To: Leg project team
Subject: Powered leg for the walking experiments

Our rehabilitation research group needs a powered prosthetic leg, knee and ankle together, for above-knee amputees. We will build it ourselves and use it to study walking under muscle-signal control. We need ten a year, all for the right side.

Wearer and fit
- The wearer weighs 85 kg. The sound knee's axis is 485 mm above the floor, within 5 mm. The limb ends 85 mm above that axis.
- The clinic aligns legs with the standard four-sided pyramid and its receiver: M6 on a 36 mm square, 7° each way.
- Mass with socket: 6.5 kg at most. Width at knee and calf, leads included: 130 mm at most. Foot length: 290 mm at most.

Motion
- Knee: straight to 100° bent, 85 N m at any angle, 560°/s unloaded.
- Ankle: 20° toes up to 35° toes down, 110 N m at any angle, 300°/s unloaded. At push-off, with the toes 10° up, it must give 120 N m.
- If power fails under 50 N m, the knee must give way no faster than 100°/s.

Strength and duty
- Proof load of 2,240 N on heel and forefoot, as ISO 10328 asks at level P5.
- One hour of walking on its own supply, brisk walking included.
- 250,000 strides before any wearing part is changed.
- Dry laboratory floors, ramps and stairs.

Measurement
- Muscle signals from ten sites round the thigh, both joint angles, and the load along the shin wherever the foot is loaded.

Our workshop is a small prototype machine shop. It can't lay up fibre laminates, and ten legs a year don't justify moulds or casting patterns. Students will service the legs, so wearing parts must come out with hand tools.

The designer's answer:

**What the two joints ask of a motor**

A calf 130 mm wide takes a motor about 30 mm across and 64 mm long, laid across the leg. A 200 W four-pole motor of that size on a six-cell pack (22.2 V), wound for 13.6 mN m/A, runs unloaded at 22.2 / 0.0136 = 1,630 rad/s. At 44 A and 90% efficiency, 85 N m needs a ratio of at least 158. The 560°/s allows at most 167. I take 159:1.

The ankle is slower and stronger. With the same winding at 115:1 it would draw 78 A for 110 N m. A 27.6 mN m/A winding does it with 39 A.

**Three stages down the calf**

A ball screw on a 40 mm crank is compact, but its lever shrinks toward the ends of travel. For 85 N m it pushes 2.1 kN at mid-travel and 3.3 kN at 50° either side. Wheels keep their lever at every angle.

One belt and one chain would be simplest. After a 9.4:1 belt the chain must give 17:1, and from nine teeth that is a wheel about 307 mm across. So each joint has a belt and two chains:

- Knee: 151/16 × 39/9 × 35/9 = 159.
- Ankle: 130/18 × 39/9 × 33/9 = 115.

The largest wheel is then 96 mm across. The belt comes first because a nine-tooth chain sprocket on the motor would run at about 15 m/s.

The belt is 2GT, 12 mm wide, and 16 teeth is its smallest pinion. A 13 mm idler on its back adds wrap. It pulls 0.598 N m / 5.09 mm = 117 N at the knee and about 185 N at the ankle. A bridge with a third bearing takes most of this pull off the motor's own bearings.

The chains are heavy 25H, single in the middle and double at the output. At peak torque the output chains pull 85 / 0.0354 = 2,400 N at the knee and 110 / 0.0334 = 3,290 N at the ankle. They break at 9,600 N.

**A spring for the push-off**

At the 39 A that I allow it, the ankle motor alone gives 111 N m, short of 120. Even if it could do more, the chain would pull about 3,600 N at every stride. So a leaf spring works in parallel. From neutral, as the shin rolls forward, a roller on the ankle frame lifts a hook on the leaf's tip. With the toes down the leaf is free.

I estimate 4.1 N m a degree, or 41 N m at 10° toes up. The chain then carries (119 − 41) / 0.0334 = 2,340 N in an ordinary push-off of 1.4 N m per kilogram.

Without laminates, the leaf is 8 mm spring steel, laser-cut and hardened, under a 10 mm foot plate milled from 7075. At the stop I expect about 970 MPa in the leaf and 420 MPa in the plate. The plate has little to spare. It must become thicker, by an amount to be worked out together with the leaf, which a stiffer plate loads more; the knee's height leaves 6 mm for it.

**Two cases with gauged links between them**

One case from knee to ankle would be stiff, but nothing in it would show the shin's load. A load cell in a tube needs clear length, and the two drives overlap in height. So each joint has its own 36 mm gear case, and two aluminium links join them: a cantilever at the front and a hairpin flexure at the back. Both carry strain gauges. Their readings are added, so the sum holds wherever the foot is loaded.

Each case is a 27 mm cover on a 9 mm frame, milled from 7075 plate with 2 mm walls. Milling needs no patterns. It asks for rounded pocket corners, and for bearing seats and pin holes finished in one set-up.

**Carrying the wearer at the knee**

The socket's axis lies 61 mm from the covers' face, beyond the frame. A shaft overhanging from the case would load the frame's bearing with 2,240 × 55.9 / 25.8 = 4.9 kN. A yoke therefore reaches round the knee block to a bearing on its far side. With the load on the socket's axis and shared between frame and yoke, the more heavily loaded bearing sees about 1.4 kN. The block sits on a 15.3 mm hexagon, with two set screws against play.

At the ankle the foot bracket is milled from 7075, and its cheek enters the case from below. A needle bearing rated at 12.9 kN static sits near the foot's load line. I estimate 7 kN on it at proof load.

At each end of travel a lug meets a polyurethane ring. A few degrees further, metal meets metal.

**Shafts, wheels and small parts**

Shafts and sprockets are 42CrMo4, turned, and milled where they have teeth or flats. The nine-tooth sprockets are cut on their shafts and hardened, because a keyed bore would thin a root only 15.2 mm across. The large pulleys are aluminium.

The intermediate shafts run in carriers bored 0.5 mm off centre. Turning these in 30° steps tensions the chains. The motor's cup slides 1 mm each way for the belt.

The socket, toe cap, battery cradle and electronics case are sintered PA12, which needs no moulds. The socket is lacquered to hold suction. Motors, chains, belts, bearings, pyramid, receiver, valve and battery are bought.

**Power, signals and leads**

The pack holds 22.2 V × 4.6 Ah = 102 Wh and is strapped to the outer side of the knee unit. The electronics case is on the outer side of the ankle unit, with the control board stacked outside the drive board. Pack leads are AWG12 and motor phases AWG16.

The muscle-signal lead crosses the knee close to its axis, so bending hardly pulls on it. Magnets on the shaft ends face the angle sensors. If the 12 V supply fails, three transistors short the knee motor's windings and the motor brakes the joint.

**Building and servicing it**

Each frame lies on its back and takes carriers, motor, shafts, chains, belt and joint shaft. Then the cover goes on, and the stages are tensioned from the output toward the motor. The links are pinned in, then foot, electronics, battery and socket follow. The electronics case comes off closed with three screws. An output chain is changed with the cover off, at its connecting link.

A bonded tread or stop ring would not come off with hand tools. So the tread is on peelable tape, and the stop rings merely grip their pins, where the sprocket 3.7 mm above keeps them. The pinions are bonded and are changed with their motors: at 13.6 mm across or less, they pass through the cup's 16 mm bore. The bearing bonded into each motor's bridge and the two sunk in its idler are changed with bridge and idler, which lift off once the belt is slack and the bridge's two screws are out.

For bearings and bushes a hand-screwed puller is to come with the leg; it isn't in the model yet. Two inner rings give its jaws no hold. The knee shaft's lower bearing is pushed off by long M4 screws in the sprocket's threads. The needle bearing's inner ring is changed together with the ankle shaft, which the puller, screwed to the bracket's sprocket threads, presses out.

**Check against the brief**

- Knee height: met, 410 + 52 + 10 + 10 + 2 = 484 mm.
- Limb end: met, the end pad's top is 84 mm above the axis.
- Alignment: met by the bought pyramid and receiver.
- Mass: met, 5.8 kg, with the socket's 0.8 kg estimated.
- Width: met, about 112 mm over the lead that arches past the knee.
- Foot length: met, 261 mm.
- Travel: met. Knee 5° past straight to 115°; ankle 25° up to 45° down.
- Torque: to be tested. For short pushes I work out 86 and 111 N m from the drives at any angle, but the margin is only about 1% and rests on the assumed 90% efficiency. Lifting the toes beyond neutral with 110 N m is missed, because there the spring works against the motor. Question to the research group: is 110 N m needed only for pressing the toes down?
- Push-off of 120 N m: met, 111 + 41 = 152 N m, which leaves room for a weaker spring or drive.
- Speed: met at the ankle, 402°/s unloaded at the pack's nominal 22.2 V. The knee reaches 588°/s there, friction left out, but below about 21 V it falls short of 560°/s, and a six-cell pack gets that low as it empties. So the knee's speed is missed on a low pack: it needs a higher pack voltage, or a faster winding with more current.
- Power failure: to be tested. I estimate 80°/s under 50 N m.
- Proof load: missed until the foot plate is thicker, and then to be tested. The forefoot load turns the ankle with 2,105 N × 119 mm − 766 N × 62 mm = 203 N m. With the toes fully up, about half of it is on the spring and the rest on drive or stop.
- One hour of walking: to be tested. The pack allows a mean of 102 W.
- Brisk walking throughout: missed. It asks more than the ankle's steady 10 N m, so the winding's thermistor eventually cuts the push-off back. The ankle needs a motor with more steady torque, sized from the torque over a brisk stride, at a cost in mass and width: whether the leg stays within 6.5 kg and 130 mm with it and the thicker foot plate must still be checked.
- 250,000 strides: to be tested. The ankle's output chain works above the 1,800 N it would bear without end. I plan to change it at 300,000. A break could throw the wearer, so sample chains must first outlast that on the bench, with a margin for scatter.
- Measurement: met in provision, with ten electrode pairs, two angle sensors and two gauged links. Accuracy is to be tested.
- Dry floors: met. The ankle case is open underneath, so the leg must stay out of water and grit.
- Ramps and stairs: not shown. Both joints' torque and the motors' heat over a climb must be worked out, then tried.
- Hand tools: met, except for what needs the puller, which must still be drawn. Chains, belts, tread and stop rings come out with them, pinions with their motors, three small bearings at each motor with their bridge and idler, and the other bearings and bushes with the puller. The tightest fit, the ankle shaft in its bracket, lets go at about 62 MPa × 860 mm² × 0.15 = 8.0 kN. On the puller's M12 screw that is 0.2 × 8,000 N × 0.012 m = 19 N m.

**Open points, not yet in the model that follows**

- Holding up its release: foot plate, ankle motor, the knee's speed on a low pack, the sums for ramps and stairs, the puller, the question on lifting the toes, the bench run of the chains and every other test named above.

design.py (build123d, millimetres) builds the pieces and their assembly, and ends with product, the parts list, where each made piece names the folder of its shop programs. Part 1 of 3:

FILE: design.py
"""Powered knee and ankle prosthesis, right side: each joint has a brushless motor, one belt and two chains."""
import math
from dataclasses import dataclass

from build123d import *


# Shank coordinates: X backward, Y from the ankle to the knee, Z along the axes with 0 on the covers' face.

ANKLE_HEIGHT = 145.9
SHANK_LEAN = 10.4
KNEE_BENT, KNEE_STRAIGHT, KNEE_FOLDED = 100, -5, 115
TOES_DOWN, TOES_HIGHEST, TOES_LOWEST = 16, -25, 45
SHANK_LENGTH = 410

# Gear cases: a deep cover on a shallow frame
PARTING, BACK = -27, -36
WALL, EDGE_RADIUS = 2, 6
COVER_SKIN, FRAME_SKIN, DECK = 1.8, 2.2, 4.5
POCKET_RADIUS, LEDGE, RIB, RIM_BOSS = 4.6, 1.8, 2, 8
RIM_SCREW_SEAT, DOWEL_DEPTH, DOWEL_FIT = -3.5, 6, 0.02  # holes for dowels are so much under where they grip, and over where they slide
COVER_PIN_PLAY = 0.03  # a cover slides over all its dowels and cross pins at once
PIN_POSITION = 0.03  # zone for the cases' dowel and cross pin holes, which are spotted, drilled and reamed in one set-up with the bearing seats
CHIN_RADIUS, ANKLE_HUB_D = 27, 44  # the ankle frame's lower end, and its bearing boss
CROWN_Z = -29  # the knee frame is only a lid above the yoke
SIGHT_HOLE, SIGHT_Y, SIGHT_Z = 10, 160, -14
SHIN_FLAT_X, SHIN_FLAT_Z = -45.5, -12
OIL_HOLE, OIL_AT = 6, (-1, 436)
LEAD_IN = 0.4

# Ball bearings: bore, outside, width, inner ring's outside
JOINT_BEARING, SECOND_BEARING, FIRST_BEARING = (17, 30, 7, 21.2), (10, 22, 6, 13.8), (6, 15, 5, 8.9)  # 6903, 6900, 696
PINION_BEARING, IDLER_BEARING, YOKE_BEARING = (5, 11, 5, 6.9), (4, 9, 4), (15, 28, 7, 19.2)  # 685, 684, 6902
NEEDLE_BEARING = (17, 30, 14, 22)  # NA4903 under the foot's load line: 3.5 kN in walking and 7 kN at the proof load, of 12.9 kN static
JOURNALS_OVER, SEAT_OVER, END_FLOAT = (0.012, 0.009, 0.008), 0.01, 0.1  # journals m5; seats H7, so that covers and carriers lift off
JOINT_SEAT = JOINT_BEARING[1] + SEAT_OVER
YOKE_SEAT, YOKE_JOURNAL, YOKE_LIP_BORE = YOKE_BEARING[1] - 0.02, YOKE_BEARING[0] - 0.01, 24.5  # N7 and g6: the yoke takes its bearing with it
LIP, LIP_BORE = 1.6, 26.5
JOINT_BOSS_Z = -LIP - JOINT_BEARING[2]
ECCENTRIC, INDEX_HOLES, CARRIER_SCREW_SEAT = 0.5, 12, 1  # chain tension, set in steps of 30 degrees
INDEX_MARK = (1.5, 0.4)  # a dimple on the high side: both carriers of a shaft are set with it pointing the same way

# Heavy bush chain 25H, on the sprockets of ISO 606 04C. One strand lasts under 1070 N and carries 780 N at most.
# Two strands last under 1800 N and break at 9600 N. The knee's carry 1130 N in walking and 2400 N at most; the ankle's carry 2340 N
# at a push-off and 3300 N at most, and are changed after 300,000 strides
CHAIN_PITCH, CHAIN_LINKS, ROLLER, CHAIN_PIN, PLATE_HEIGHT = 6.35, 46, 3.3, 2.3, 6
INNER_WIDTH, LINK_WIDTH, OUTER_WIDTH, ROW_PITCH, CHAIN_WIDTH = 3.1, 5.2, 7.3, 6.4, 8.9
TOOTH_WIDTH, TOOTH_SEAT, TOOTH_TIP, ADDENDUM = 2.8, 1.7, 1.1, 1.6
PINION_TEETH, MIDDLE_TEETH = 9, 39
OUTPUT_ROWS, MIDDLE_ROW = (-9.5, -9.5 - ROW_PITCH), -26
SPROCKET_FACE, SPROCKET_BACK = OUTPUT_ROWS[0] + TOOTH_WIDTH / 2, OUTPUT_ROWS[1] - TOOTH_WIDTH / 2
SPROCKET_WEB = SPROCKET_BACK + TOOTH_WIDTH
PILOT, BOLT_RADIUS, BOLT_ANGLES, DOWEL_ANGLES = 20, 15, (36, 72, 108, 144, 216, 324), (0, 180)
KNEE_CLOCKING = 90  # the gap in that pattern faces the foot's base, and the knee's stop peg
SPROCKET_DOWEL, SPROCKET_DOWEL_FLOOR, SPROCKET_DOWEL_PLAY = 5, SPROCKET_BACK - 8, 0.03
PINION_HUB, SECOND_HEX, FIRST_HEX, HEX_PLAY = 11.2, 10.3, 6.3, 0.06
MIDDLE_HUB_Z, MIDDLE_HUB_ROOM = -21, 0.15  # the middle sprocket's shoulder, and its end room to the bearing

# Toothed belt 2GT, 12 wide, which takes pinions from 16 teeth and idlers on its back from 12.7 mm.
# It pulls 20 N at rated torque; for a push 117 N at the knee and 185 N at the ankle
BELT_PITCH, BELT_WIDTH, BELT_Z, BELT_BACK, BELT_LAND = 2, 12, -13.5, 0.38, 0.254
BELT_TOOTH = (0.6, 0.28, 0.7)  # half widths at land and tip, height; the tooth is round
GROOVE_DEPTH, GROOVE_FLANK, GROOVE_FLOOR = 0.75, 20, 0.82  # hobbed with straight flanks, and the tips rounded by tumbling
PULLEY_FACE, PULLEY_BACK, PULLEY_WEB, PULLEY_HUB = BELT_Z + 6.5, BELT_Z - 6.5, 2, 13

# Motors, 30 x 64, in sliding cups
MOTOR_D, MOTOR_LENGTH, MOTOR_END, MOTOR_Z = 30, 64, 7, -26
MOTOR_SHAFT, MOTOR_SHAFT_LENGTH, MOTOR_FLAT, MOTOR_PILOT, MOTOR_BOLT_RADIUS, ROTOR_D = 5, 24, 2, 16, 11, 14
MOTOR_SCREW_ANGLES, BRIDGE_ANGLES = (0, 180), (120, 240)
IDLER_D, IDLER_REACH, IDLER_ANGLE, IDLER_SEAT, IDLER_BORE = 13, 14.5, 30, IDLER_BEARING[1] - 0.01, 8  # it keeps seven teeth or more in mesh
IDLER_POST, POST_D, POST_BORE = 2, 5.4, 4.1
BRIDGE_UNDER, BRIDGE_TOP, BRIDGE_LEG, BRIDGE_SEAT = -5.7, -1.5, 7, PINION_BEARING[1] + 0.06
CUP_D, CUP_HEAD, CUP_FLOOR, CUP_FLANGE, CUP_END, CUP_TRAVEL = 33.4, 38, 4, 47, -41, 2
CUP_BOLT_RADIUS, CUP_ANGLES = 20.5, (60, 120, 240, 300)
CAP_D, CAP_SPIGOT = 46, 42

# Joint shafts and their stops
FLANGE_RADIUS, FLANGE_BACK, SHAFT_BORE, SHAFT_BORE_DEPTH = 20, -26.5, 10, 8
# A lug meets a polyurethane ring at each end of the range. A few degrees on, the knee's peg and the ankle's lug reach the end of a groove in the frame
STOP_RADIUS, STOP_PIN, STOP_RING, PAD_THICK, PAD_GRIP, LUG_WIDTH, LUG_ROOT = 28, 6, 14, 6, 0.06, 13, 3.2  # the rings only grip their pins
STOP_LEAD = math.degrees(math.asin((LUG_WIDTH + STOP_RING) / 2 / STOP_RADIUS))
KNEE_LUG, KNEE_LUG_TIP, KNEE_GIVE = (-15, 5), (27, 1), 4  # on the thigh: the directions of its two faces; reach and radius; degrees into the ring
ANKLE_LUG, ANKLE_LUG_TIP, ANKLE_GIVE = 87, (31, 3.5), 2  # on the foot
PEG, PEG_RADIUS, PEG_LENGTH, PEG_GROOVE, HUB_LAND = 8, 21.5, 14, 8.2, 27.5
KNEE_HEX, KNEE_HEX_CORNERS, HUB_SCREWS, HUB_THREAD_TOP = 15.3, 16.9, (-47, -63), 20  # 70 MPa on the flats at 85 N m; two set screws take up the play

# Knee yoke and block; outlines are lists of (x, y, radius), negative where they are hollow
YOKE_FOOT, YOKE_INSIDE, YOKE_BACK, YOKE_RADIUS, YOKE_FILLET = -40, -73, -84, 21.5, 4
YOKE_BAR = [(-42, 399.3, 2), (-29.6, 394, 2), (-14, 394, 2), (-16.5, 400, 2), (-35, 408, 2), (-41.4, 403.8, 2)]
YOKE_HEEL = [(-44.5, 386, 2), (-39, 387, 2), (-25.5, 384.5, -7.5), (-16, 394, 2)]
YOKE_SCREWS, YOKE_SCREW_SEAT = [(-36, 402), (-19, 397)], -78
THIGH_Z, HUB_D, BLOCK_SIDES, PLATFORM_Y, PLATFORM_THICK = -61, 28, (-38, -72), 33, 10

# Prosthetic four-hole pyramid and receiver (M6 on a 36 square, 7 degrees each way), measured up the thigh from the knee
FOUR_HOLE, FOUR_HOLE_PLATE, ADAPTER_THICK, ADAPTER_THREAD_END = 36, 48, 5, PLATFORM_Y - 14.5
DOME_RADIUS, DOME_CENTRE, PYRAMID_FOOT, PYRAMID_NECK, PYRAMID_TOP = 25, 21.5, 44.5, 49.5, 59
PYRAMID_WAIST, PYRAMID_FLARE, PYRAMID_FILLET = 13.5, 10, 1
RECEIVER_D, RECEIVER_RIM, RECEIVER_TOP, RECEIVER_PLATE, RECEIVER_POCKET, SET_SCREW_AT, SET_SCREW_LENGTH = 40, 41, 68, 7, 27, 55, 16

# Thigh socket: (radius, distance from the knee)
SOCKET_CURVE = [(35, RECEIVER_TOP), (42, 79), (51, 96), (60, 117), (68, 141), (73, 166), (76, 195)]
SOCKET_FLARE, SOCKET_LENGTH, SOCKET_WALL, SOCKET_FLOOR = 4, 290, 4, 9
ANCHOR_D, ANCHOR_TOP, ANCHOR_LEG, END_PAD = 70, RECEIVER_TOP + SOCKET_FLOOR + 4, 11, 3
VALVE_AT, VALVE_PORT, VALVE_BOSS, VALVE_GRIP = (50, 108, 58, 23), 16, 26, 8  # angle, distance, radius, slope
GUARD, GUARD_GAP, GUARD_WALL = (196, 249), 5.5, 1.5  # from, to
ELECTRODE_PAIRS, ELECTRODE_RINGS, ELECTRODE_D = 10, (206, 240), 12
EMG_BOX, EMG_AT, EMG_RADIUS = (44, 28, 9), 223, 78.5
SOCKET_TIES = [(106, 55.2, 23), (170, 73.2, 8)]  # distance, radius, slope

# The two links between the units
FRONT_PIVOT, CONNECTOR_PINS = (-42, 237), [(-26, 243), (-11, 236)]
SENSOR_AT, SENSOR_SLANT, SENSOR_EYES = (40, 188.5), -10, [(26, -20), (36, 3)]
CROSS_PIN, CROSS_PIN_LENGTH, LINK_CHEEK, LINK_PLAY, PIVOT_EYE, SENSOR_EYE = 6, 35, 6, 0.1, 6.5, 6
GAUGE, FRONT_GAUGE_X, REAR_GAUGE_AT = (7, 10, 0.5), -29, (-19, 2)
LINK_BUSH, ROLLER_BUSH, BUSH_PRESS = (6.04, 8.04, 10), (8.04, 10.04, 10), 0.02  # wrapped bushes ISO 3547

# Foot: X across, Y backward, Z up from the top of the plate
FOOT_DROP, FOOT_THICK, FOOT_EDGE, TOE_THICK, SOLE_THICK, TREAD_THICK = 52, 10, 4, 5, 10, 2
TAPE_THICK = 0.2  # holds the tread, and counts in the sole's thickness
FOOT_OUTLINE = [(-18, 52, 30), (-218, -30, -150), (-40, -136, 55), (-62, -147, 32), (-80, -122, 60)]
TOE_SEAM, TOE_OUT = (-50, -119), 11
TOE_DOME = [(0, 0), (1, 2.2), (4, 4.2), (10, 5.8), (20, 6.5)]  # inset, height
BASE_X, BASE_D, BASE_THICK, BASE_RELIEF = -32, 54, 10, (-14, 3)
BASE_LAND_X = -55  # outside the leaf the base stands on the plate's full thickness
CHEEK_FACE, CHEEK_BACK, CHEEK_DEEP = -21, -26.5, -31  # it is thin only where the frame's ear passes
CHEEK_FILLETS, CHEEK_FLARE, CHEEK_WAIST = (3, 8), 30, -22  # it runs into the base without a corner
BRACKET_HUB, COLLAR, THRUST_WASHER = 39, 22, (22.4, 29.6, 1)
NEEDLE_FACE = CHEEK_DEEP - THRUST_WASHER[2] - END_FLOAT
NEEDLE_BACK = NEEDLE_FACE - NEEDLE_BEARING[2]
ANKLE_HUB_Z = NEEDLE_BACK - LIP
FOOT_BOLTS = [(-15, -10), (-15, 10)]

# Parallel spring: leaf and foot plate bend together at 180 N/mm, which on a lever of 40 gives 4.1 N m a degree from neutral to the stop,
# at least 41 of a push-off's 119 N m; at the stop the hook takes 2600 N, the leaf 970 MPa and the plate 420 MPa
LEAF_X, LEAF_ROOT_X, LEAF_THICK, LEAF_WIDTH, LEAF_TIP_WIDTH = -41.5, -46, 8, 31, 13
LEAF_FRONT, LEAF_ROOT, LEAF_END = -138, -70, 52
LEAF_SCREWS, HOOK_SCREWS = [(LEAF_ROOT_X + x, -130) for x in (-6.5, 6.5)], [(LEAF_X, 35), (LEAF_X, 46)]
LEAF_LAND, LEAF_LAND_Z = (-62, -138, -30, -100, 6), -1.5
SPRING_LEVER, SPRING_PIN_ANGLE, SPRING_PIN, SPRING_EAR, SPRING_ROLLER, ROLLER_Z = 40, -25, 8, 9, 14, LEAF_X - ROLLER_BUSH[2] / 2
SPRING_HEAD, SPRING_HEAD_ROOM, SPRING_HEAD_Z = 10, 10.5, PARTING - 0.8  # sunk in the ear's inner face, the head keeps the pin from working out
CIRCLIP_THICK, CIRCLIP_GROOVE, CIRCLIP_SLOT, CIRCLIP_Z = 0.8, 7.6, 0.9, ROLLER_Z - 1  # DIN 471 8 x 0.8, which keeps the roller on the pin
CIRCLIP_BACK, CIRCLIP_LUG, CIRCLIP_GAP, CIRCLIP_HOLE = 1.5, (2.4, 3.2), 1.8, 1.2
HOOK_THICK, HOOK_FRONT, HOOK_TIP, HOOK_THROAT, HOOK_BACK, HOOK_NOSE, HOOK_FOOT = 8, 30, 34.5, 59, 70, 10, 9
HOOK_LEAN = 6  # its top stands so far behind its foot: the hook tips forward as it rises
LEAF_NOTCH = [(-36.5, -9, 5), (-39, 61, 5), (-70, 61, 5), (-70, 25, 5), (-50, -9, 5)]
HEEL_POCKET = [(-21, 32, 5), (-2, 32, 5), (-8, 59, 11), (-21, 69, 6)]
LEAF_LIFT = 9.5  # degrees about its root

# Battery: X across its depth, Y up its length from the top front edge, Z as the shank's
BATTERY, BATTERY_AT, BATTERY_SLANT, BATTERY_Z = (56, 138, 34), (-72, 365), 25, -42.5
STRAP_WIDTH, STRAP_THICK, STRAP_Y, CRADLE_WALL, CRADLE_LIP = 25, 1, -57, 2.5, (5, 8)
CRADLE_SCREWS, CRADLE_SCREW_SEAT = [(30, -14), (16, -84), (26, -122)], BATTERY_Z + 1.6
TIE_HEIGHT, STRAP_LOOP_X, STRAP_LOOP, CARRIER_ROOM = 4, 12, 4.8, 0.6
CARRIER_MOUTH = 25  # the cradle's recesses for the bearing carriers open squarely through its back edge

# Electronics: X up the shin, Y backward, Z outward from the ankle frame
CASE, CASE_AT, CASE_SLANT, CASE_RADIUS, CASE_WALL = (150, 62, 36), (5, 99), 8, 10, 1.6
BOARD, BOARD_RADIUS, BOARD_THICK, STANDOFF = (144, 56), 7, 1.6, 18
CASE_FLOOR, DRIVE_BOARD_Z = 3.7, 8
CONTROL_BOARD_Z = DRIVE_BOARD_Z + BOARD_THICK + STANDOFF
BOARD_HOLES = [(-66, -22), (-66, 22), (66, -22), (55, 23)]
CASE_SCREWS, CASE_EAR, CASE_FEET = [(-80, -16), (10, 46), (46, 46)], 3, [(8, -20), (-40, 25)]  # the case comes off closed
LID_Z = CASE[2] - CASE_WALL
BRIDGES, HALL_OFFSET, BATTERY_SOCKET_Y = {"Knee": 26, "Ankle": -41}, 16.8, 6  # the motors' sockets face backward
SENSOR_SOCKETS = {"muscle": -12.4, "gauge": 0.4, "knee": 13.8, "ankle": 8}
LINK_HEADER, LINK_SOCKET, SWITCH_X, CARD_X = (29, -22), (-16, -22), 30, -40
JUMPER_AT, SERVICE_AT, JUMPER_SLOT = (7, -23.5), (51, -23.5), (-2.5, -27.5, 60.5, -18, 1.5)
JUMPER_WAYS, SERVICE_WAYS = 6, 5  # the arming jumper joins its two end pins, so that it bridges nothing on the shorter service header
PLUG_PITCH, PLUG_END, PLUG_WIDTH, PLUG_HEIGHT = 2.54, 1.55, 5, 19  # KK 254 housings
FRONT_WINDOWS, REAR_WINDOWS, END_WINDOW, CASE_RIB = [(-64, -8), (20, 62)], [(-54, -17), (13, 50)], (-18.5, 21), (2, 10, 1.5)
CASE_TIES = [(58, 27), (58, 5.8), (-2, 5.8)]
LINK_NOTCH = (-26.5, -36, -5.5, -16)
ENCODER_D, ENCODER_EARS, ENCODER_EAR, ENCODER_GAP, ENCODER_SLANTS = 30, 18, 8, 4, (315, 15)
MAGNET, ENCODER_SOCKET, ENCODER_TIE, ENCODER_THREAD = (6, 2.5), 6, 27, 7.5
ENCODER_NETS, LINK_NETS = ["+3V3", "GND", "SCK", "MISO", "MOSI", "CS"], ["+5V", "GND", "ARMED", "RUN", "COMMAND", "REPORT"]
GAUGE_NETS = {name: ["+3V3", "GND", name + "_P", name + "_N"] for name in ("FRONT", "REAR")}
CAN_NETS = ["+5V", "GND", "CANH", "CANL"]


def polar(radius, angle, centre=(0, 0)):
    return centre[0] + radius * math.cos(math.radians(angle)), centre[1] + radius * math.sin(math.radians(angle))


def ring(radius, angles, centre=(0, 0), turn=0):
    return [polar(radius, a + turn, centre) for a in angles]


def spaced(count):
    return [k * 360 / count for k in range(count)]


def spot(point, z=0, turn=0):
    return Pos(point[0], point[1], z) * Rot(0, 0, turn)


def plan(place, points):
    """Points of a placed piece, seen along the shank's Z."""
    return [tuple((place * Pos(*p)).position)[:2] for p in points]


def bends(circles):
    """A taut band, anticlockwise round circles: for each, its centre, radius, and the arc's first angle and sweep."""
    headings = []
    for (x0, y0, r0), (x1, y1, r1) in zip(circles, circles[1:] + circles[:1]):
        headings.append(math.degrees(math.atan2(y1 - y0, x1 - x0) + math.asin((r0 - r1) / math.hypot(x1 - x0, y1 - y0))))
    arcs = []
    for k, (x, y, r) in enumerate(circles):
        side = math.copysign(1, r)
        arcs.append(((x, y), abs(r), headings[k - 1] - 90 * side, side * (side * (headings[k] - headings[k - 1]) % 360)))
    return arcs


def band(circles, grow=0):
    """The face inside such a band."""
    if len(circles) == 1:
        return disc(circles[0], 2 * (circles[0][2] + grow))
    arcs = [ring(r, (0, sweep / 2, sweep), centre, first) for centre, r, first, sweep in bends([(x, y, r + grow) for x, y, r in circles])]
    edges = []
    for arc, following in zip(arcs, arcs[1:] + arcs[:1]):
        edges += [Edge.make_three_point_arc(*arc), Edge.make_line(arc[2], following[0])]
    return Face(Wire(edges))


def polygon(points):
    face = Face(Wire.make_polygon(points))
    return face if face.normal_at().Z > 0 else Face(Wire.make_polygon(points[::-1]))


def disc(point, d):
    return Face(Wire.make_circle(d / 2)).moved(spot(point))


def bar(a, b, width):
    return band([(*a, width / 2), (*b, width / 2)])


def oblong(x0, y0, x1, y1, r=0):
    corners = [(x0 + r, y0 + r), (x1 - r, y0 + r), (x1 - r, y1 - r), (x0 + r, y1 - r)]
    return band([(*c, r) for c in corners]) if r else polygon(corners)


def hexagon(flats):
    return polygon(ring(flats / math.sqrt(3), spaced(6)))


def pad(sketch, z0, z1, mode=Mode.ADD, on=Plane.XY):
    """Extrudes one sketch or several between two heights."""
    faces = [f for s in (sketch if isinstance(sketch, list) else [sketch]) for f in s.faces()]
    extrude([f.moved(on.location * Pos(0, 0, min(z0, z1))) for f in faces], amount=abs(z1 - z0), dir=on.z_dir, mode=mode)


def pocket(sketch, z0, z1, on=Plane.XY):
    pad(sketch, z0, z1, Mode.SUBTRACT, on)


def holes(points, d, z0, z1, on=Plane.XY):
    pocket([disc(p, d) for p in points], z0, z1, on)


def spin(section, mode=Mode.ADD, at=Location()):
    """Revolves a half section of (radius, z)."""
    revolve(Face(Wire.make_polygon([(r, 0, z) for r, z in section])).moved(at), Axis.Z.located(at), mode=mode)


def seat(point, d, mouth, floor):
    """A bore with a lead-in at its mouth."""
    lead = math.copysign(LEAD_IN, floor - mouth)
    spin([(0, mouth), (d / 2 + LEAD_IN, mouth), (d / 2, mouth + lead), (d / 2, floor), (0, floor)], Mode.SUBTRACT, spot(point))


def countersinks(places, d, depth):
    """Clearance holes for ISO 10642 screws, down each place's Z."""
    for place in places:
        spin([(0, 0), (1.12 * d, 0), (0.55 * d, -0.57 * d), (0.55 * d, -depth), (0, -depth)], Mode.SUBTRACT, place)


def tie_bridges(places):
    """Bars on two posts for cable ties; the cable runs along each place's X."""
    for place in places:
        pad([oblong(x - 1.25, -2, x + 1.25, 2) for x in (-3.25, 3.25)], -0.5, TIE_HEIGHT, on=Plane(place))
        pad(oblong(-4.5, -2, 4.5, 2), TIE_HEIGHT - 1.8, TIE_HEIGHT, on=Plane(place))


def stepped(top, steps):
    """The outside of a shaft from its top down, through (diameter, lower end), with both ends chamfered."""
    points, z = [], top
    for d, end in steps:
        points += [(d / 2, z), (d / 2, end)]
        z = end
    (r0, _), (r1, _) = points[0], points[-1]
    return [(r0 - LEAD_IN, top), (r0, top - LEAD_IN), *points[1:-1], (r1, z + LEAD_IN), (r1 - LEAD_IN, z)]


def solid(outside):
    return [(0, outside[0][1]), *outside, (0, outside[-1][1])]


def sprocket_radius(teeth):
    return CHAIN_PITCH / 2 / math.sin(math.pi / teeth)


def pulley_radius(teeth):
    return teeth * BELT_PITCH / 2 / math.pi


IDLER_AT = polar(IDLER_REACH, IDLER_ANGLE)


class Stage:
    """A chain or belt of a whole number of pitches: its wheel at the origin and its pinion on +X."""

    def __init__(self, wheel_at, heading, wheel_turn, wheel, pinion, count, belt=False):
        self.wheel, self.pinion, self.count, self.belt = wheel, pinion, count, belt
        self.pitch, self.ratio = BELT_PITCH if belt else CHAIN_PITCH, wheel / pinion
        near, far = 68 if belt else 60, 90
        while far - near > 1e-6:
            self.distance = (near + far) / 2
            self.arcs = bends(self.circles())
            near, far = (self.distance, far) if sum(self.lengths()) < count else (near, self.distance)
        self.heading, self.place = heading, spot(wheel_at, 0, heading)
        self.wheel_at, self.pinion_at = wheel_at, polar(self.distance, heading, wheel_at)
        # Rollers and belt teeth lie in the wheel's gaps, and so set the pinion's angle
        self.start = (wheel_turn - heading - self.arcs[0][2]) * wheel / 360 % 1
        k = len(self.arcs) - 1
        self.wheel_turn = wheel_turn
        self.pinion_turn = heading + self.arcs[k][2] + (self.start - sum(self.lengths()[:2 * k])) % 1 * 360 / pinion

    def circles(self):
        if not self.belt:
            return [(0, 0, sprocket_radius(self.wheel)), (self.distance, 0, sprocket_radius(self.pinion))]
        idler = (self.distance - IDLER_AT[0], -IDLER_AT[1], -IDLER_D / 2 - BELT_BACK)
        return [(0, 0, pulley_radius(self.wheel)), idler, (self.distance, 0, pulley_radius(self.pinion))]

    def lengths(self):
        """Arcs and straight runs in turn, in pitches."""
        out = []
        for (centre, r, first, sweep), (next_centre, next_r, next_first, _) in zip(self.arcs, self.arcs[1:] + self.arcs[:1]):
            step = self.pitch / r if self.belt else 2 * math.asin(self.pitch / 2 / r)
            out += [math.radians(abs(sweep)) / step, math.dist(polar(r, first + sweep, centre), polar(next_r, next_first, next_centre)) / self.pitch]
        return out

    def point(self, s, out=0):
        """The point s pitches along the loop, and so far outside its pitch line."""
        s = (s + self.start) % self.count
        for k, length in enumerate(self.lengths()):
            if s <= length:
                break
            s -= length
        centre, r, first, sweep = self.arcs[k // 2]
        side = math.copysign(1, sweep)
        if k % 2 == 0:
            return polar(r + side * out, first + sweep * s / length, centre)
        return polar(s * self.pitch, first + sweep + 90 * side, polar(r + side * out, first + sweep, centre))


@dataclass
class Carrier:
    """An eccentric bearing carrier with a domed flange."""
    bearing: tuple
    body: float
    flange: float
    height: float
    bolt_radius: float

    def outside(self):
        r, body = self.flange / 2, self.body / 2 - 0.02
        return [(0.6 * r, self.height), (0.85 * r, 0.7 * self.height), (r, 0.8), (r, 0), (body, 0), (body, LEAD_IN - DECK), (body - LEAD_IN, -DECK)]


LARGE_CARRIER = Carrier(SECOND_BEARING, body=26, flange=38, height=3.5, bolt_radius=15.5)
SMALL_CARRIER = Carrier(FIRST_BEARING, body=19, flange=30, height=2.5, bolt_radius=11.8)


@dataclass(eq=False)
class Unit:
    """One joint's gear case and its three stages, counted from the joint to the motor."""
    name: str
    joint: tuple
    turn: float
    headings: tuple
    teeth: tuple  # output sprocket, pulley, motor pinion, belt
    eccentrics: tuple
    stop_angles: tuple
    outline: list
    run_out: tuple  # the rounded edge leaves the outline after one circle, passes two others and returns
    screws: list
    dowels: list
    cross_pins: list
    notches: list

    def __post_init__(self):
        sprocket, pulley, pinion, belt = self.teeth
        self.output = Stage(self.joint, self.headings[0], self.turn, sprocket, PINION_TEETH, CHAIN_LINKS)
        self.middle = Stage(self.output.pinion_at, self.headings[1], self.output.pinion_turn, MIDDLE_TEETH, PINION_TEETH, CHAIN_LINKS)
        self.belt = Stage(self.middle.pinion_at, self.headings[2], self.middle.pinion_turn, pulley, pinion, belt, belt=True)
        self.second, self.first, self.motor = self.output.pinion_at, self.middle.pinion_at, self.belt.pinion_at
        self.carriers = [(kind, polar(-ECCENTRIC, turn, shaft), turn) for kind, shaft, turn in zip((LARGE_CARRIER, SMALL_CARRIER), (self.second, self.first), self.eccentrics)]
        self.edge = self.outline[:self.run_out[0] + 1] + self.run_out[1] + self.outline[self.run_out[2]:]
        self.cup_turn = self.headings[2] + 180
        self.cup_screws = ring(CUP_BOLT_RADIUS, CUP_ANGLES, self.motor, self.cup_turn)
        self.stop_turns = self.stop_angles[0] - STOP_LEAD, self.stop_angles[1] + STOP_LEAD
        self.stops = ring(STOP_RADIUS, self.stop_turns, self.joint)


# Where the sub-assemblies lie in the shank's coordinates
FLIP = Rot(180, 0, 0)
THIGH = spot((0, SHANK_LENGTH), 0, -KNEE_BENT)
UP_THIGH = Plane((0, 0, THIGH_Z), x_dir=(1, 0, 0), z_dir=(0, 1, 0))
SOCKET = THIGH * UP_THIGH.location
FOOT = Rot(0, 0, TOES_DOWN)
FOOT_TOP = Plane((0, -FOOT_DROP, 0), x_dir=(0, 0, 1), z_dir=(0, 1, 0))
PLATE = FOOT * FOOT_TOP.location
SENSOR = spot(SENSOR_AT, 0, SENSOR_SLANT)
PACK = spot(BATTERY_AT, 0, BATTERY_SLANT)
BOX = spot(CASE_AT, BACK, 90 - CASE_SLANT) * FLIP
LOWER_EYE, UPPER_EYE = plan(SENSOR, SENSOR_EYES)
SPRING_PIN_AT, PEG_AT = polar(SPRING_LEVER, SPRING_PIN_ANGLE), polar(PEG_RADIUS, KNEE_LUG[1])

KNEE = Unit(
    "Knee", (0, SHANK_LENGTH), KNEE_CLOCKING - KNEE_BENT, headings=(258, 297, 305.5), teeth=(35, 151, 16, 172), eccentrics=(-16, 25),
    stop_angles=(KNEE_LUG[0] - KNEE_FOLDED, KNEE_LUG[1] - KNEE_STRAIGHT),
    outline=[(0, SHANK_LENGTH, 43), (-21, 384, 31), (-14, 341, 47), (-137, 254, -100), (-27, 242, 6), (-10, 236, 6), (9, 220, -5), (20, 210, 4), (65, 194, -4.5),
             (*UPPER_EYE, 6.5), (58, 228, 32), (14, 285, 51), (71, 364, -40)],
    run_out=(3, [(-32, 160, 10), (86, 160, 10)], 10),
    screws=[(-45, 392), (-40.8, 294), (79, 200), (34, 335), (27, 366)], dowels=[(74, 263), (-48, 382)], cross_pins=[*CONNECTOR_PINS, UPPER_EYE],
    notches=[[(-50, 254), (-50, 220), (-2, 220), (-2, 242), (-20, 254)], [(66, 170), (95, 170), (95, 195.5), (66, 195.5)]])
ANKLE = Unit(
    "Ankle", (0, 0), TOES_DOWN, headings=(86, 78, 118.5), teeth=(33, 130, 18, 157), eccentrics=(4, -7),
    stop_angles=(ANKLE_LUG + TOES_HIGHEST, ANKLE_LUG + TOES_LOWEST),
    outline=[(0, 0, 41), (77, 25, -38), (8, 84, 52), (20, 135, 49), (*LOWER_EYE, 6.5), (19, 187, -4.5), (-15, 198, 27), (-29, 232, -4.5), (*FRONT_PIVOT, 6.5),
             (-16, 203, 32), (-95, 148, -61), (3, 77, 49), (-65, 27, -28)],
    run_out=(3, [(80, 260, 10), (-50, 262, 10)], 9),
    screws=[(35.5, 35), (-42, 222), (-31.5, 170), (-33.5, 121), (-33, 40)], dowels=[(-31, 146), (62, 113)], cross_pins=[FRONT_PIVOT, LOWER_EYE],
    notches=[[(-55, 228), (-28, 228), (-28, 250), (-55, 250)], [(51, 157), (75, 155), (75, 180), (51, 180)]])
CHIN = [(0, 0, CHIN_RADIUS), (23, -24, -5), (*SPRING_PIN_AT, SPRING_EAR), (50, 0, 5), (90, 280, 10), (-90, 280, 10), (-60, 40, 10), (-42, 7, -10)]
EAR = [(0, 0, SPRING_EAR), (*SPRING_PIN_AT, SPRING_EAR), (31.5, 4, SPRING_EAR)]  # it carries the spring pin and runs into the frame's rim
CROWN = [(-70, 390, 5), (-70, 150, 5), (110, 150, 5), (110, 400, 5), (*KNEE.stops[1], 7), (0, SHANK_LENGTH, YOKE_RADIUS + 0.5), (-60, 406, -8)]
CHEEK_SLOT, CHEEK_SLOT_Z = [(0, 0), polar(60, -154), polar(90, -80), polar(60, -6)], -19.5


# Gear cases
def pockets(unit, inset=0, lands=()):
    """The room inside the walls, less screw bosses and lands (lists of circles), with corners rounded for the cutter."""
    rim = band(unit.outline).outer_wire()
    bosses = [[(*p, r), (*tuple(rim.closest_points(Vector(p))[0])[:2], r)]
              for points, r in ((unit.screws, RIM_BOSS / 2), (unit.dowels, RIM_BOSS / 2 - 1)) for p in points]
    centres = Face(rim.offset_2d(-WALL - inset - POCKET_RADIUS)) - [band(land, inset + POCKET_RADIUS) for land in [*bosses, *lands]]
    return [Face(f.outer_wire().offset_2d(POCKET_RADIUS)) for f in centres.faces() if f.area > 60]


def cheeks(unit):
    return [[(*p, 0) for p in notch] for notch in unit.notches]


def ribs(unit, at_joint, at_motor):
    """The spine along the shafts, with a boss at each."""
    shafts = [polar(-50, unit.headings[0], unit.joint), unit.second, unit.first, polar(50, unit.headings[2], unit.motor)]
    bosses = [(*unit.joint, at_joint), (*unit.motor, at_motor)] + [(*at, kind.bolt_radius + 2) for kind, at, _ in unit.carriers]
    return [[(*a, RIB / 2), (*b, RIB / 2)] for a, b in zip(shafts, shafts[1:])] + [[boss] for boss in bosses] + cheeks(unit)


def carrier_seats(unit, face, deck):
    for kind, at, turn in unit.carriers:
        seat(at, kind.body, face, deck)
        holes(ring(kind.bolt_radius, spaced(INDEX_HOLES), at, turn + 90), 2.5, face, deck)


def cover(unit):
    joint_boss = disc(unit.joint, JOINT_BEARING[1] + 6)
    with BuildPart() as part:
        pad(band(unit.edge), PARTING, 0)
        fillet(part.edges().group_by(Axis.Z)[-1], EDGE_RADIUS)
        pad(band(unit.outline), PARTING, 0, Mode.INTERSECT)
        pocket(pockets(unit) + [polygon(n) for n in unit.notches], PARTING, -LINK_CHEEK)
        pocket(pockets(unit, 0, cheeks(unit)), -LINK_CHEEK, -DECK)
        pocket(pockets(unit, LEDGE, ribs(unit, JOINT_BEARING[1] / 2 + 3, CAP_SPIGOT / 2 + 2)), -DECK, -COVER_SKIN)
        pad(joint_boss, JOINT_BOSS_Z, -DECK)
        seat(unit.joint, JOINT_SEAT, JOINT_BOSS_Z, END_FLOAT - LIP)
        holes([unit.joint], LIP_BORE, -LIP, 0)
        carrier_seats(unit, 0, -DECK)
        seat(unit.motor, CAP_SPIGOT, 0, -DECK)
        holes(unit.screws, 3.4, PARTING, 0)
        holes(unit.screws, 6, RIM_SCREW_SEAT, 0)
        holes(unit.dowels, 3 + COVER_PIN_PLAY, PARTING, PARTING + DOWEL_DEPTH)
        holes(unit.cross_pins, CROSS_PIN + COVER_PIN_PLAY, -LINK_CHEEK, 0)
    return part.part


def make_knee_cover():
    with BuildPart() as part:
        add(cover(KNEE))
        holes([OIL_AT], OIL_HOLE, -DECK, 0)
    return part.part


def make_ankle_cover():
    with BuildPart() as part:
        add(cover(ANKLE))
        pocket(polygon(CHEEK_SLOT), PARTING, CHEEK_SLOT_Z)
        pocket(oblong(-60, 50, SHIN_FLAT_X, 100), PARTING, SHIN_FLAT_Z)
        holes([(SIGHT_Y, SIGHT_Z)], SIGHT_HOLE, -45, -20, Plane.YZ)
    return part.part


def frame(unit, mounts, land):
    """mounts: M3 holes for what is carried outside; land: what stays at full thickness round the joint. Pins are pressed flush with its back."""
    hub = [[(*unit.joint, HUB_LAND)], [(*p, 0) for p in land], *[[(*p, STOP_RING / 2 + 0.5)] for p in unit.stops]]
    stays = [[(*p, RIM_BOSS / 2 - 1), (*min(unit.second, unit.first, key=lambda shaft: math.dist(shaft, p)), RIB / 2)] for p in mounts]
    travel = [-CUP_TRAVEL / 2, CUP_TRAVEL / 2]
    with BuildPart() as part:
        pad(band(unit.outline), BACK, PARTING)
        pocket(pockets(unit, 0, hub + cheeks(unit)), BACK + DECK, PARTING)
        pocket(pockets(unit, 1, hub + stays + ribs(unit, STOP_RADIUS, CUP_FLANGE / 2 + 1)), BACK + FRAME_SKIN, BACK + DECK)
        carrier_seats(unit, BACK, BACK + DECK)
        for p, width in [(unit.motor, CUP_D + 0.2)] + [(p, 3) for p in unit.cup_screws]:
            pocket(bar(*[polar(t, unit.cup_turn, p) for t in travel], width), BACK, BACK + DECK)
        holes(unit.screws + mounts, 3, BACK, PARTING)
        holes(unit.dowels, 3 - DOWEL_FIT, BACK, PARTING)
        holes(unit.stops, STOP_PIN - DOWEL_FIT, BACK, PARTING)
        for p in unit.cross_pins:
            seat(p, CROSS_PIN - DOWEL_FIT, BACK, PARTING)
    return part.part


def peg_groove():
    ends = KNEE_LUG[1] - KNEE_FOLDED - KNEE_GIVE, KNEE_LUG[1] - KNEE_STRAIGHT + KNEE_GIVE
    with BuildSketch() as groove:
        SlotArc(Edge.make_three_point_arc(*ring(PEG_RADIUS, (ends[0], sum(ends) / 2, ends[1]), KNEE.joint)), PEG_GROOVE)
    return groove.sketch


def make_knee_frame():
    with BuildPart() as part:
        add(frame(KNEE, plan(PACK, CRADLE_SCREWS), [(-60, 390), (60, 390), (60, 470), (-60, 470)]))
        pocket(oblong(-65, 380, 65, 470) - band(CROWN), BACK, CROWN_Z)
        seat(KNEE.joint, JOINT_SEAT, PARTING, BACK + LIP - END_FLOAT)
        holes([KNEE.joint], LIP_BORE, BACK, PARTING)
        pocket(peg_groove(), BACK + DECK, PARTING)
        holes(YOKE_SCREWS, 4, BACK, PARTING)
    return part.part


def bracket_room():
    """What the foot bracket's cheek and lug sweep in the ankle frame."""
    up, down = TOES_HIGHEST - ANKLE_GIVE, TOES_LOWEST + ANKLE_GIVE
    rear, front = [lug(ANKLE_LUG + turn, ANKLE_LUG_TIP[0] + 5, ANKLE_LUG_TIP[1], clear=0.5) for turn in (up, down)]
    toe = (*plan(Rot(0, 0, up), [(3.5 - FLANGE_RADIUS, -60)])[0], 5)
    return band([toe, (45, -45, 5), (*SPRING_PIN_AT, -SPRING_EAR), (0, 0, FLANGE_RADIUS + 0.4), *rear[:2], *front[2:]])


def make_ankle_frame():
    with BuildPart() as part:
        add(frame(ANKLE, plan(BOX, CASE_SCREWS), [(-60, -60), (60, -60), (60, 24), (-60, 24)]))
        pad(band(EAR), BACK, PARTING)
        pocket(oblong(-48, -60, 48, 40) - band(CHIN), BACK, PARTING)
        pad(disc((0, 0), ANKLE_HUB_D), ANKLE_HUB_Z, BACK)
        pocket(bracket_room(), BACK + DECK, PARTING)
        seat((0, 0), JOINT_SEAT, BACK + DECK, NEEDLE_BACK)
        holes([(0, 0)], LIP_BORE, ANKLE_HUB_Z, NEEDLE_BACK)
        holes(ring(ENCODER_EARS, (0, 180), turn=ENCODER_SLANTS[1]), 2.5, ANKLE_HUB_Z, ANKLE_HUB_Z + ENCODER_THREAD)
        holes(ring(ENCODER_EARS, (0, 180), turn=ENCODER_SLANTS[1]), 2.05, ANKLE_HUB_Z, ANKLE_HUB_Z + ENCODER_THREAD + 1)
        holes([SPRING_PIN_AT], SPRING_HEAD_ROOM, SPRING_HEAD_Z, PARTING)
        seat(SPRING_PIN_AT, SPRING_PIN - DOWEL_FIT, SPRING_HEAD_Z, BACK)
    return part.part


def make_connector():
    """A gauged cantilever under the knee unit: it measures the load on the front pivot."""
    with BuildPart() as part:
        pad(band([(*FRONT_PIVOT, PIVOT_EYE), (-11, 235.5, 5), (*KNEE.first, -49.8), (-25, 245.5, 5), (-29, 247, 5), (-40, 249.2, -5.5)]), PARTING, -LINK_CHEEK - LINK_PLAY)
        holes(CONNECTOR_PINS, CROSS_PIN + DOWEL_FIT, PARTING, 0)
        holes([FRONT_PIVOT], LINK_BUSH[1] - BUSH_PRESS, PARTING, 0)
    return part.part


def make_load_sensor():
    """A hairpin flexure that bears only at its two eyes. Its load and the connector's add up to the shin's, wherever the foot is loaded."""
    front, slit = [(-23, 9, 3), (-19.5, -4.6, 3), (8, -7.8, 3)], [(24, -4, 2), (-11, 1, -3)]
    lower, upper = [(*p, SENSOR_EYE) for p in SENSOR_EYES]
    with BuildPart() as part:
        pad(band([*front, (24, -10, 2), *slit, (23, 6, 2), (21, 8, 4)]), BACK + 1, -1)
        pad(band([*front, (15, -15.8, -4.5), lower, *slit, (25, -0.7, -4.5), upper, (22, 7, 5)]), PARTING, -LINK_CHEEK - LINK_PLAY)
        holes(SENSOR_EYES, LINK_BUSH[1] - BUSH_PRESS, PARTING, 0)
    return part.part


def carrier(kind):
    floor = kind.bearing[2] - DECK + END_FLOAT
    with BuildPart() as part:
        spin(solid(kind.outside()))
        seat((ECCENTRIC, 0), kind.bearing[1] + SEAT_OVER, -DECK, floor)
        holes([(ECCENTRIC, 0)], kind.bearing[1] - 3, floor, floor + 0.4)
        holes([(ECCENTRIC, 0)], kind.bearing[0] / 2, floor, kind.height)
        holes(ring(kind.bolt_radius, (90, 270)), 2.7, 0, kind.height)
        holes(ring(kind.bolt_radius, (90, 270)), 5, CARRIER_SCREW_SEAT, kind.height)
        holes([(kind.flange / 4, 0)], INDEX_MARK[0], kind.height - INDEX_MARK[1], kind.height)
    return part.part


def make_large_carrier():
    return carrier(LARGE_CARRIER)


def make_small_carrier():
    return carrier(SMALL_CARRIER)


# Half sections of turned pieces, (radius, z) from the top down
CAP_PRESS, BRACKET_SEAT, SPROCKET_SEAT = 0.09, PILOT + 0.04, PILOT - 0.2  # a sprocket is located by its two dowels alone
MOTOR_CAP = [(CAP_D / 2 - 1.5, 2.5), (CAP_D / 2, 1.2), (CAP_D / 2, 0), *stepped(1, [(CAP_D, 0), (CAP_SPIGOT + CAP_PRESS, -DECK)])[3:]]
CAP_HOLLOW = (CAP_SPIGOT - 3, 1)  # diameter, floor
KNEE_CAP = [(15.5, 4.4), (17.5, 3), (18, 1.4), (18, 0.4), (PILOT / 2, 0.4), (PILOT / 2, -LIP)]
ANKLE_CAP = [(8, 2), (11.5, 1.2), (13, 0.2), (13, -1), (PILOT / 2, -1), (PILOT / 2, -LIP)]
CUP_TOP, CUP_SEAT = MOTOR_Z + CUP_FLOOR, BACK + DECK
MOTOR_CUP = stepped(CUP_TOP, [(CUP_HEAD, CUP_SEAT + 3.5), (CUP_FLANGE, CUP_SEAT), (CUP_D, CUP_END)])
SHAFT_TOP, SHAFT_SHOULDER, SHAFT_THREAD_END = -LIP - 0.2, BACK - JOINT_BOSS_Z, -11.5
JOINT_JOURNAL, SECOND_JOURNAL, FIRST_JOURNAL = [b[0] + over for b, over in zip((JOINT_BEARING, SECOND_BEARING, FIRST_BEARING), JOURNALS_OVER)]
KNEE_SHAFT = stepped(SHAFT_TOP, [(JOINT_JOURNAL, JOINT_BOSS_Z), (SPROCKET_SEAT, SPROCKET_BACK), (2 * FLANGE_RADIUS, FLANGE_BACK), (PILOT, SHAFT_SHOULDER),
                                 (JOINT_JOURNAL, BACK + LIP), (KNEE_HEX_CORNERS, YOKE_BACK - JOINT_BOSS_Z + END_FLOAT), (YOKE_JOURNAL, YOKE_BACK + LIP)])
ANKLE_SHAFT = stepped(SHAFT_TOP, [(JOINT_JOURNAL, JOINT_BOSS_Z), (SPROCKET_SEAT, SPROCKET_BACK), (BRACKET_SEAT, CHEEK_DEEP),
                                  (COLLAR, NEEDLE_FACE), (JOINT_JOURNAL, NEEDLE_BACK)])
SPRING_STUD = stepped(PARTING, [(SPRING_HEAD, SPRING_HEAD_Z), (SPRING_PIN, ROLLER_Z - 2)])
ROLLER_TYRE, IDLER_ROLLER = stepped(ROLLER_BUSH[2], [(SPRING_ROLLER, 0)]), stepped(PULLEY_FACE, [(IDLER_D, PULLEY_BACK)])
MAGNET_HOLDER = stepped(MAGNET[1], [(14, 0), (SHAFT_BORE - 0.06, -6)])


def tooth_row(z, teeth, hub):
    return [(hub, z + TOOTH_WIDTH / 2), (2 * (sprocket_radius(teeth) + ADDENDUM) + 0.4, z - TOOTH_WIDTH / 2)]


SECOND_SHAFT = stepped(1.3, [(SECOND_JOURNAL, -DECK), *tooth_row(OUTPUT_ROWS[0], PINION_TEETH, PINION_HUB), *tooth_row(OUTPUT_ROWS[1], PINION_TEETH, PINION_HUB),
                             (PINION_HUB, BACK + DECK), (SECOND_JOURNAL, BACK - 1.3)])
FIRST_SHAFT = stepped(0.3, [(FIRST_JOURNAL, -DECK), (7, PULLEY_BACK), *tooth_row(MIDDLE_ROW, PINION_TEETH, PINION_HUB),
                            (8, BACK + DECK), (FIRST_JOURNAL, BACK - 0.3)])


def make_motor_cap():
    with BuildPart() as part:
        spin(solid(MOTOR_CAP))
        holes([(0, 0)], CAP_HOLLOW[0], -DECK, CAP_HOLLOW[1])
    return part.part


def shaft_cap(outside):
    with BuildPart() as part:
        spin(solid(outside))
        countersinks([Pos(0, 0, outside[0][1])], 4, 8)
    return part.part


def make_knee_cap():
    return shaft_cap(KNEE_CAP)


def make_ankle_cap():
    return shaft_cap(ANKLE_CAP)


def make_motor_cup():
    with BuildPart() as part:
        spin(solid(MOTOR_CUP))
        seat((0, 0), MOTOR_D + 0.3, CUP_END, MOTOR_Z)
        holes([(0, 0)], MOTOR_PILOT + 0.04, MOTOR_Z, CUP_TOP)
        holes(ring(MOTOR_BOLT_RADIUS, MOTOR_SCREW_ANGLES + BRIDGE_ANGLES), 3.2, MOTOR_Z, CUP_TOP)
        holes([IDLER_AT], IDLER_BEARING[0] + DOWEL_FIT, MOTOR_Z - 1, CUP_TOP)  # the pin stops on the motor's face
        holes(ring(CUP_BOLT_RADIUS, CUP_ANGLES), 2.5, CUP_END, CUP_TOP)
    return part.part


def make_idler_post():
    with BuildPart() as part:
        pad(disc((0, 0), POST_D), 0, IDLER_POST)
        holes([(0, 0)], POST_BORE, 0, IDLER_POST)
    return part.part


def make_idler_roller():
    with BuildPart() as part:
        spin(solid(IDLER_ROLLER))
        holes([(0, 0)], IDLER_BORE, PULLEY_BACK, PULLEY_FACE)
        seat((0, 0), IDLER_SEAT, PULLEY_FACE, PULLEY_FACE - IDLER_BEARING[2])
        seat((0, 0), IDLER_SEAT, PULLEY_BACK, PULLEY_BACK + IDLER_BEARING[2])
    return part.part


def make_pinion_bridge():
    """Takes the belt's pull off the motor's own bearings. Its bearing is bedded in retaining compound, and so finds the shaft's line."""
    legs, floor = ring(MOTOR_BOLT_RADIUS, BRIDGE_ANGLES), BRIDGE_UNDER + PINION_BEARING[2]
    with BuildPart() as part:
        pad(band([(*IDLER_AT, 3.6), *[(*p, BRIDGE_LEG / 2) for p in legs], (0, 0, PINION_BEARING[1] / 2 + 3)]), BRIDGE_UNDER, BRIDGE_TOP)
        pad(disc((0, 0), PINION_BEARING[1] + 4), BRIDGE_TOP, floor + 1)
        pad([disc(p, BRIDGE_LEG) for p in legs], CUP_TOP, BRIDGE_UNDER)
        pad(disc(IDLER_AT, POST_D), PULLEY_FACE + 2 * END_FLOAT, BRIDGE_UNDER)
        seat((0, 0), BRIDGE_SEAT, BRIDGE_UNDER, floor)
        holes([(0, 0)], PINION_BEARING[1] - 1.5, floor, floor + 1)
        holes(legs, 3.2, CUP_TOP, BRIDGE_TOP)
        holes([IDLER_AT], IDLER_BEARING[0] + DOWEL_FIT, CUP_TOP, BRIDGE_TOP)
    return part.part


def make_magnet_holder():
    with BuildPart() as part:
        spin(solid(MAGNET_HOLDER))
        holes([(0, 0)], MAGNET[0] + 0.1, 0, MAGNET[1])
    return part.part


# Drive train
def sprocket(teeth):
    """Tooth form for 04C chain, with a gap on +X."""
    r = sprocket_radius(teeth)
    return band([c for a in spaced(teeth) for c in ((*polar(r, a), -TOOTH_SEAT), (*polar(r + ADDENDUM - TOOTH_TIP, a + 180 / teeth), TOOTH_TIP))])


def pinion_shaft(outside, flats, hex_from, hex_to):
    with BuildPart() as part:
        spin(solid(outside))
        pocket(disc((0, 0), 30) - sprocket(PINION_TEETH), BACK, 0)
        pocket(disc((0, 0), 30) - hexagon(flats - HEX_PLAY), hex_from, hex_to)
    return part.part


def make_second_shaft():
    return pinion_shaft(SECOND_SHAFT, SECOND_HEX, BACK + DECK, MIDDLE_HUB_Z)


def make_first_shaft():
    return pinion_shaft(FIRST_SHAFT, FIRST_HEX, PULLEY_BACK, -DECK)


MIDDLE_SPROCKET = stepped(MIDDLE_HUB_Z, [*tooth_row(MIDDLE_ROW, MIDDLE_TEETH, 17), (17, BACK + DECK + 1), (14, BACK + DECK + MIDDLE_HUB_ROOM)])
WINDOW_RADIUS, WINDOW, FIXTURE_HOLES = 22, 18, ring(29, spaced(3), turn=30)


def make_middle_sprocket():
    with BuildPart() as part:
        spin(solid(MIDDLE_SPROCKET))
        pad(sprocket(MIDDLE_TEETH), BACK, 0, Mode.INTERSECT)
        holes(ring(WINDOW_RADIUS, spaced(6)), WINDOW, BACK, 0)
        holes(FIXTURE_HOLES, 5, BACK, 0)
        pocket(hexagon(SECOND_HEX), BACK, 0)
    return part.part


def sprocket_rim(teeth):
    """Diameters of a duplex sprocket's rim: under the chain's plates, and inside."""
    return round(2 * sprocket_radius(teeth) - 7), round(2 * sprocket_radius(teeth) - 11)

def output_sprocket(teeth):
    rim, recess = sprocket_rim(teeth)
    with BuildPart() as part:
        for z in OUTPUT_ROWS:
            pad(sprocket(teeth), z - TOOTH_WIDTH / 2, z + TOOTH_WIDTH / 2)
        pad(disc((0, 0), rim), SPROCKET_BACK, SPROCKET_FACE)
        holes([(0, 0)], recess, SPROCKET_WEB, SPROCKET_FACE)
        seat((0, 0), PILOT, SPROCKET_BACK, SPROCKET_WEB)
        holes(ring(BOLT_RADIUS, BOLT_ANGLES), 4.3, SPROCKET_BACK, SPROCKET_WEB)
        for p in ring(BOLT_RADIUS, DOWEL_ANGLES):
            seat(p, SPROCKET_DOWEL + SPROCKET_DOWEL_PLAY, SPROCKET_BACK, SPROCKET_WEB)
    return part.part


def make_knee_sprocket():
    return output_sprocket(KNEE.output.wheel)


def make_ankle_sprocket():
    return output_sprocket(ANKLE.output.wheel)


def pulley_outside(teeth):
    return 2 * (pulley_radius(teeth) - BELT_LAND)


def grooves(teeth):
    """The first lies on +X."""
    floor, mouth = pulley_outside(teeth) / 2 - GROOVE_DEPTH, GROOVE_FLOOR / 2 + math.tan(math.radians(GROOVE_FLANK))
    groove = polygon([(floor, -GROOVE_FLOOR / 2), (floor + 1, -mouth), (floor + 1, mouth), (floor, GROOVE_FLOOR / 2)])
    return [groove.moved(Rot(0, 0, a)) for a in spaced(teeth)]


def pulley_blank(teeth, outside):
    recess = round(pulley_outside(teeth) - 5.5)
    with BuildPart() as part:
        pad(disc((0, 0), outside), PULLEY_BACK, PULLEY_FACE)
        holes([(0, 0)], recess, PULLEY_BACK + PULLEY_WEB, PULLEY_FACE)
        pad(disc((0, 0), PULLEY_HUB), PULLEY_BACK, PULLEY_FACE)
        pad(disc((0, 0), 8.6), PULLEY_FACE, -DECK - 0.05)
        holes(ring(round(0.31 * recess), spaced(6)), round(0.25 * recess), PULLEY_BACK, PULLEY_FACE)
        pocket(hexagon(FIRST_HEX), PULLEY_BACK, 0)
    return part.part


def pulley(teeth):
    with BuildPart() as part:
        add(pulley_blank(teeth, pulley_outside(teeth)))
        pocket(grooves(teeth), PULLEY_BACK, PULLEY_FACE)
    return part.part


def make_knee_pulley():
    return pulley(KNEE.belt.wheel)


def make_ankle_pulley():
    return pulley(ANKLE.belt.wheel)


def lug(angle, reach, radius, clear=0):
    """A stop lug on a flange, as circles of its outline."""
    side = LUG_WIDTH / 2 + LUG_ROOT
    root, tip = (math.sqrt((FLANGE_RADIUS + LUG_ROOT + clear + 0.1) ** 2 - side ** 2), side), (reach - radius, LUG_WIDTH / 2 - radius)
    points = plan(Rot(0, 0, angle), [(root[0], -root[1]), (tip[0], -tip[1]), tip, root])
    return [(*p, r) for p, r in zip(points, (-LUG_ROOT, radius, radius, -LUG_ROOT))]


def sprocket_holes(back, turn=0):
    """Six screws clamp the sprocket; two dowels, pressed down to their floors, locate it and carry what friction doesn't."""
    holes(ring(BOLT_RADIUS, BOLT_ANGLES, turn=turn), 4, back, SPROCKET_BACK)
    holes(ring(BOLT_RADIUS, DOWEL_ANGLES, turn=turn), SPROCKET_DOWEL - DOWEL_FIT, SPROCKET_DOWEL_FLOOR, SPROCKET_BACK)


def joint_shaft(outside):
    with BuildPart() as part:
        spin(solid(outside))
        holes([(0, 0)], SHAFT_BORE, outside[-1][1], outside[-1][1] + SHAFT_BORE_DEPTH)
        holes([(0, 0)], 4, SHAFT_THREAD_END, SHAFT_TOP)
        holes([(0, 0)], 3.3, SHAFT_THREAD_END - 1.5, SHAFT_TOP)
    return part.part


def make_knee_shaft():
    front, rear = [lug(angle, *KNEE_LUG_TIP) for angle in KNEE_LUG]
    with BuildPart() as part:
        add(joint_shaft(KNEE_SHAFT))
        pad(band([(0, 0, FLANGE_RADIUS), *front[:2], (0, 0, HUB_LAND), *rear[2:]]) - disc((0, 0), PILOT - 1), FLANGE_BACK, SPROCKET_BACK)
        sprocket_holes(FLANGE_BACK, KNEE_CLOCKING)
        holes([PEG_AT], PEG - DOWEL_FIT, FLANGE_BACK, SPROCKET_BACK)
        pocket(disc((0, 0), 30) - hexagon(KNEE_HEX - HEX_PLAY), YOKE_BACK, BACK + LIP)
    return part.part


def make_ankle_shaft():
    return joint_shaft(ANKLE_SHAFT)


# Knee
def make_knee_yoke():
    under, over = [Plane((*start, 0), x_dir=(*polar(1, heading + 90), 0), z_dir=(*polar(1, heading), 0)) for start, heading in yoke_blends()]
    with BuildPart() as part:
        pad(band([YOKE_BAR[3], (-19, 405.5, 2), (-31, 410.7, 2), YOKE_BAR[4]]), YOKE_BACK, YOKE_INSIDE + YOKE_FILLET)
        pocket(oblong(-20, YOKE_INSIDE, YOKE_FILLET, BACK, YOKE_FILLET), -10, 30, over)
        pad(band(YOKE_BAR), YOKE_BACK, BACK)
        pad(band([YOKE_BAR[0], (-24, 394, 2), (*KNEE.joint, YOKE_RADIUS), YOKE_BAR[-1]]), YOKE_BACK, YOKE_INSIDE)
        pad(band([YOKE_BAR[0], *YOKE_HEEL]), YOKE_BACK, BACK)
        pocket(oblong(-20, YOKE_BACK - 10, YOKE_FILLET, YOKE_FOOT, YOKE_FILLET), -10, 25, under)
        seat(KNEE.joint, YOKE_SEAT, YOKE_INSIDE, YOKE_BACK + LIP)
        holes([KNEE.joint], YOKE_LIP_BORE, YOKE_BACK, YOKE_INSIDE)
        holes(YOKE_SCREWS, 4.3, YOKE_BACK, BACK)
        holes(YOKE_SCREWS, 7.5, YOKE_BACK, YOKE_SCREW_SEAT)
        holes(KNEE.stops[:1], STOP_PIN + DOWEL_FIT, BACK - 9, BACK)
        holes(ring(ENCODER_EARS, (0, 180), KNEE.joint, ENCODER_SLANTS[0]), 2.5, YOKE_BACK, YOKE_INSIDE)
    return part.part


def yoke_blends():
    """The axes of the blends under and over the yoke's bar: a point and a heading for each."""
    return [(polar(r + YOKE_FILLET + 0.03, first + sweep, centre), first + sweep + 90) for centre, r, first, sweep in bends(YOKE_BAR)[::3]]


def four_holes():
    return ring(FOUR_HOLE / math.sqrt(2), spaced(4), turn=45)


def four_hole_plate():
    return oblong(-FOUR_HOLE_PLATE / 2, -FOUR_HOLE_PLATE / 2, FOUR_HOLE_PLATE / 2, FOUR_HOLE_PLATE / 2, 4)


def make_knee_block():
    x, y, top = FOUR_HOLE_PLATE / 2, PLATFORM_Y - PLATFORM_THICK, BACK + LIP - END_FLOAT
    side = [(21, y - 8.5, -7.5), (x - 1.5, y + 1.5, 1.5), (x - 1.5, PLATFORM_Y - 1.5, 1.5)]
    hub_screws = [(0, THIGH_Z - z) for z in HUB_SCREWS]
    with BuildPart() as part:
        pad(band([(0, 0, HUB_D / 2), *side, *[(-a, b, r) for a, b, r in side[::-1]]]), *BLOCK_SIDES)
        pad(oblong(-x, y, x, PLATFORM_Y, 1.5), THIGH_Z - x, THIGH_Z + x)
        pad(disc((0, 0), 21), BLOCK_SIDES[0], top)
        seat((0, 0), KNEE_HEX - 0.3, top, BLOCK_SIDES[1])
        pocket(hexagon(KNEE_HEX), BLOCK_SIDES[1], top)
        holes(four_holes(), 6, ADAPTER_THREAD_END, PLATFORM_Y, UP_THIGH)
        holes(four_holes(), 5, ADAPTER_THREAD_END - 1.6, PLATFORM_Y, UP_THIGH)
        holes(hub_screws, 6, 0, HUB_THREAD_TOP, UP_THIGH)
        holes(hub_screws, 6.6, HUB_THREAD_TOP, PLATFORM_Y, UP_THIGH)
    return part.part


def on_dome(z):
    return math.sqrt(DOME_RADIUS ** 2 - (z - DOME_CENTRE) ** 2), z


def flank(z):
    """Half the pyramid's width."""
    return PYRAMID_WAIST / 2 + max(z - PYRAMID_NECK, 0) * math.tan(math.radians(PYRAMID_FLARE))
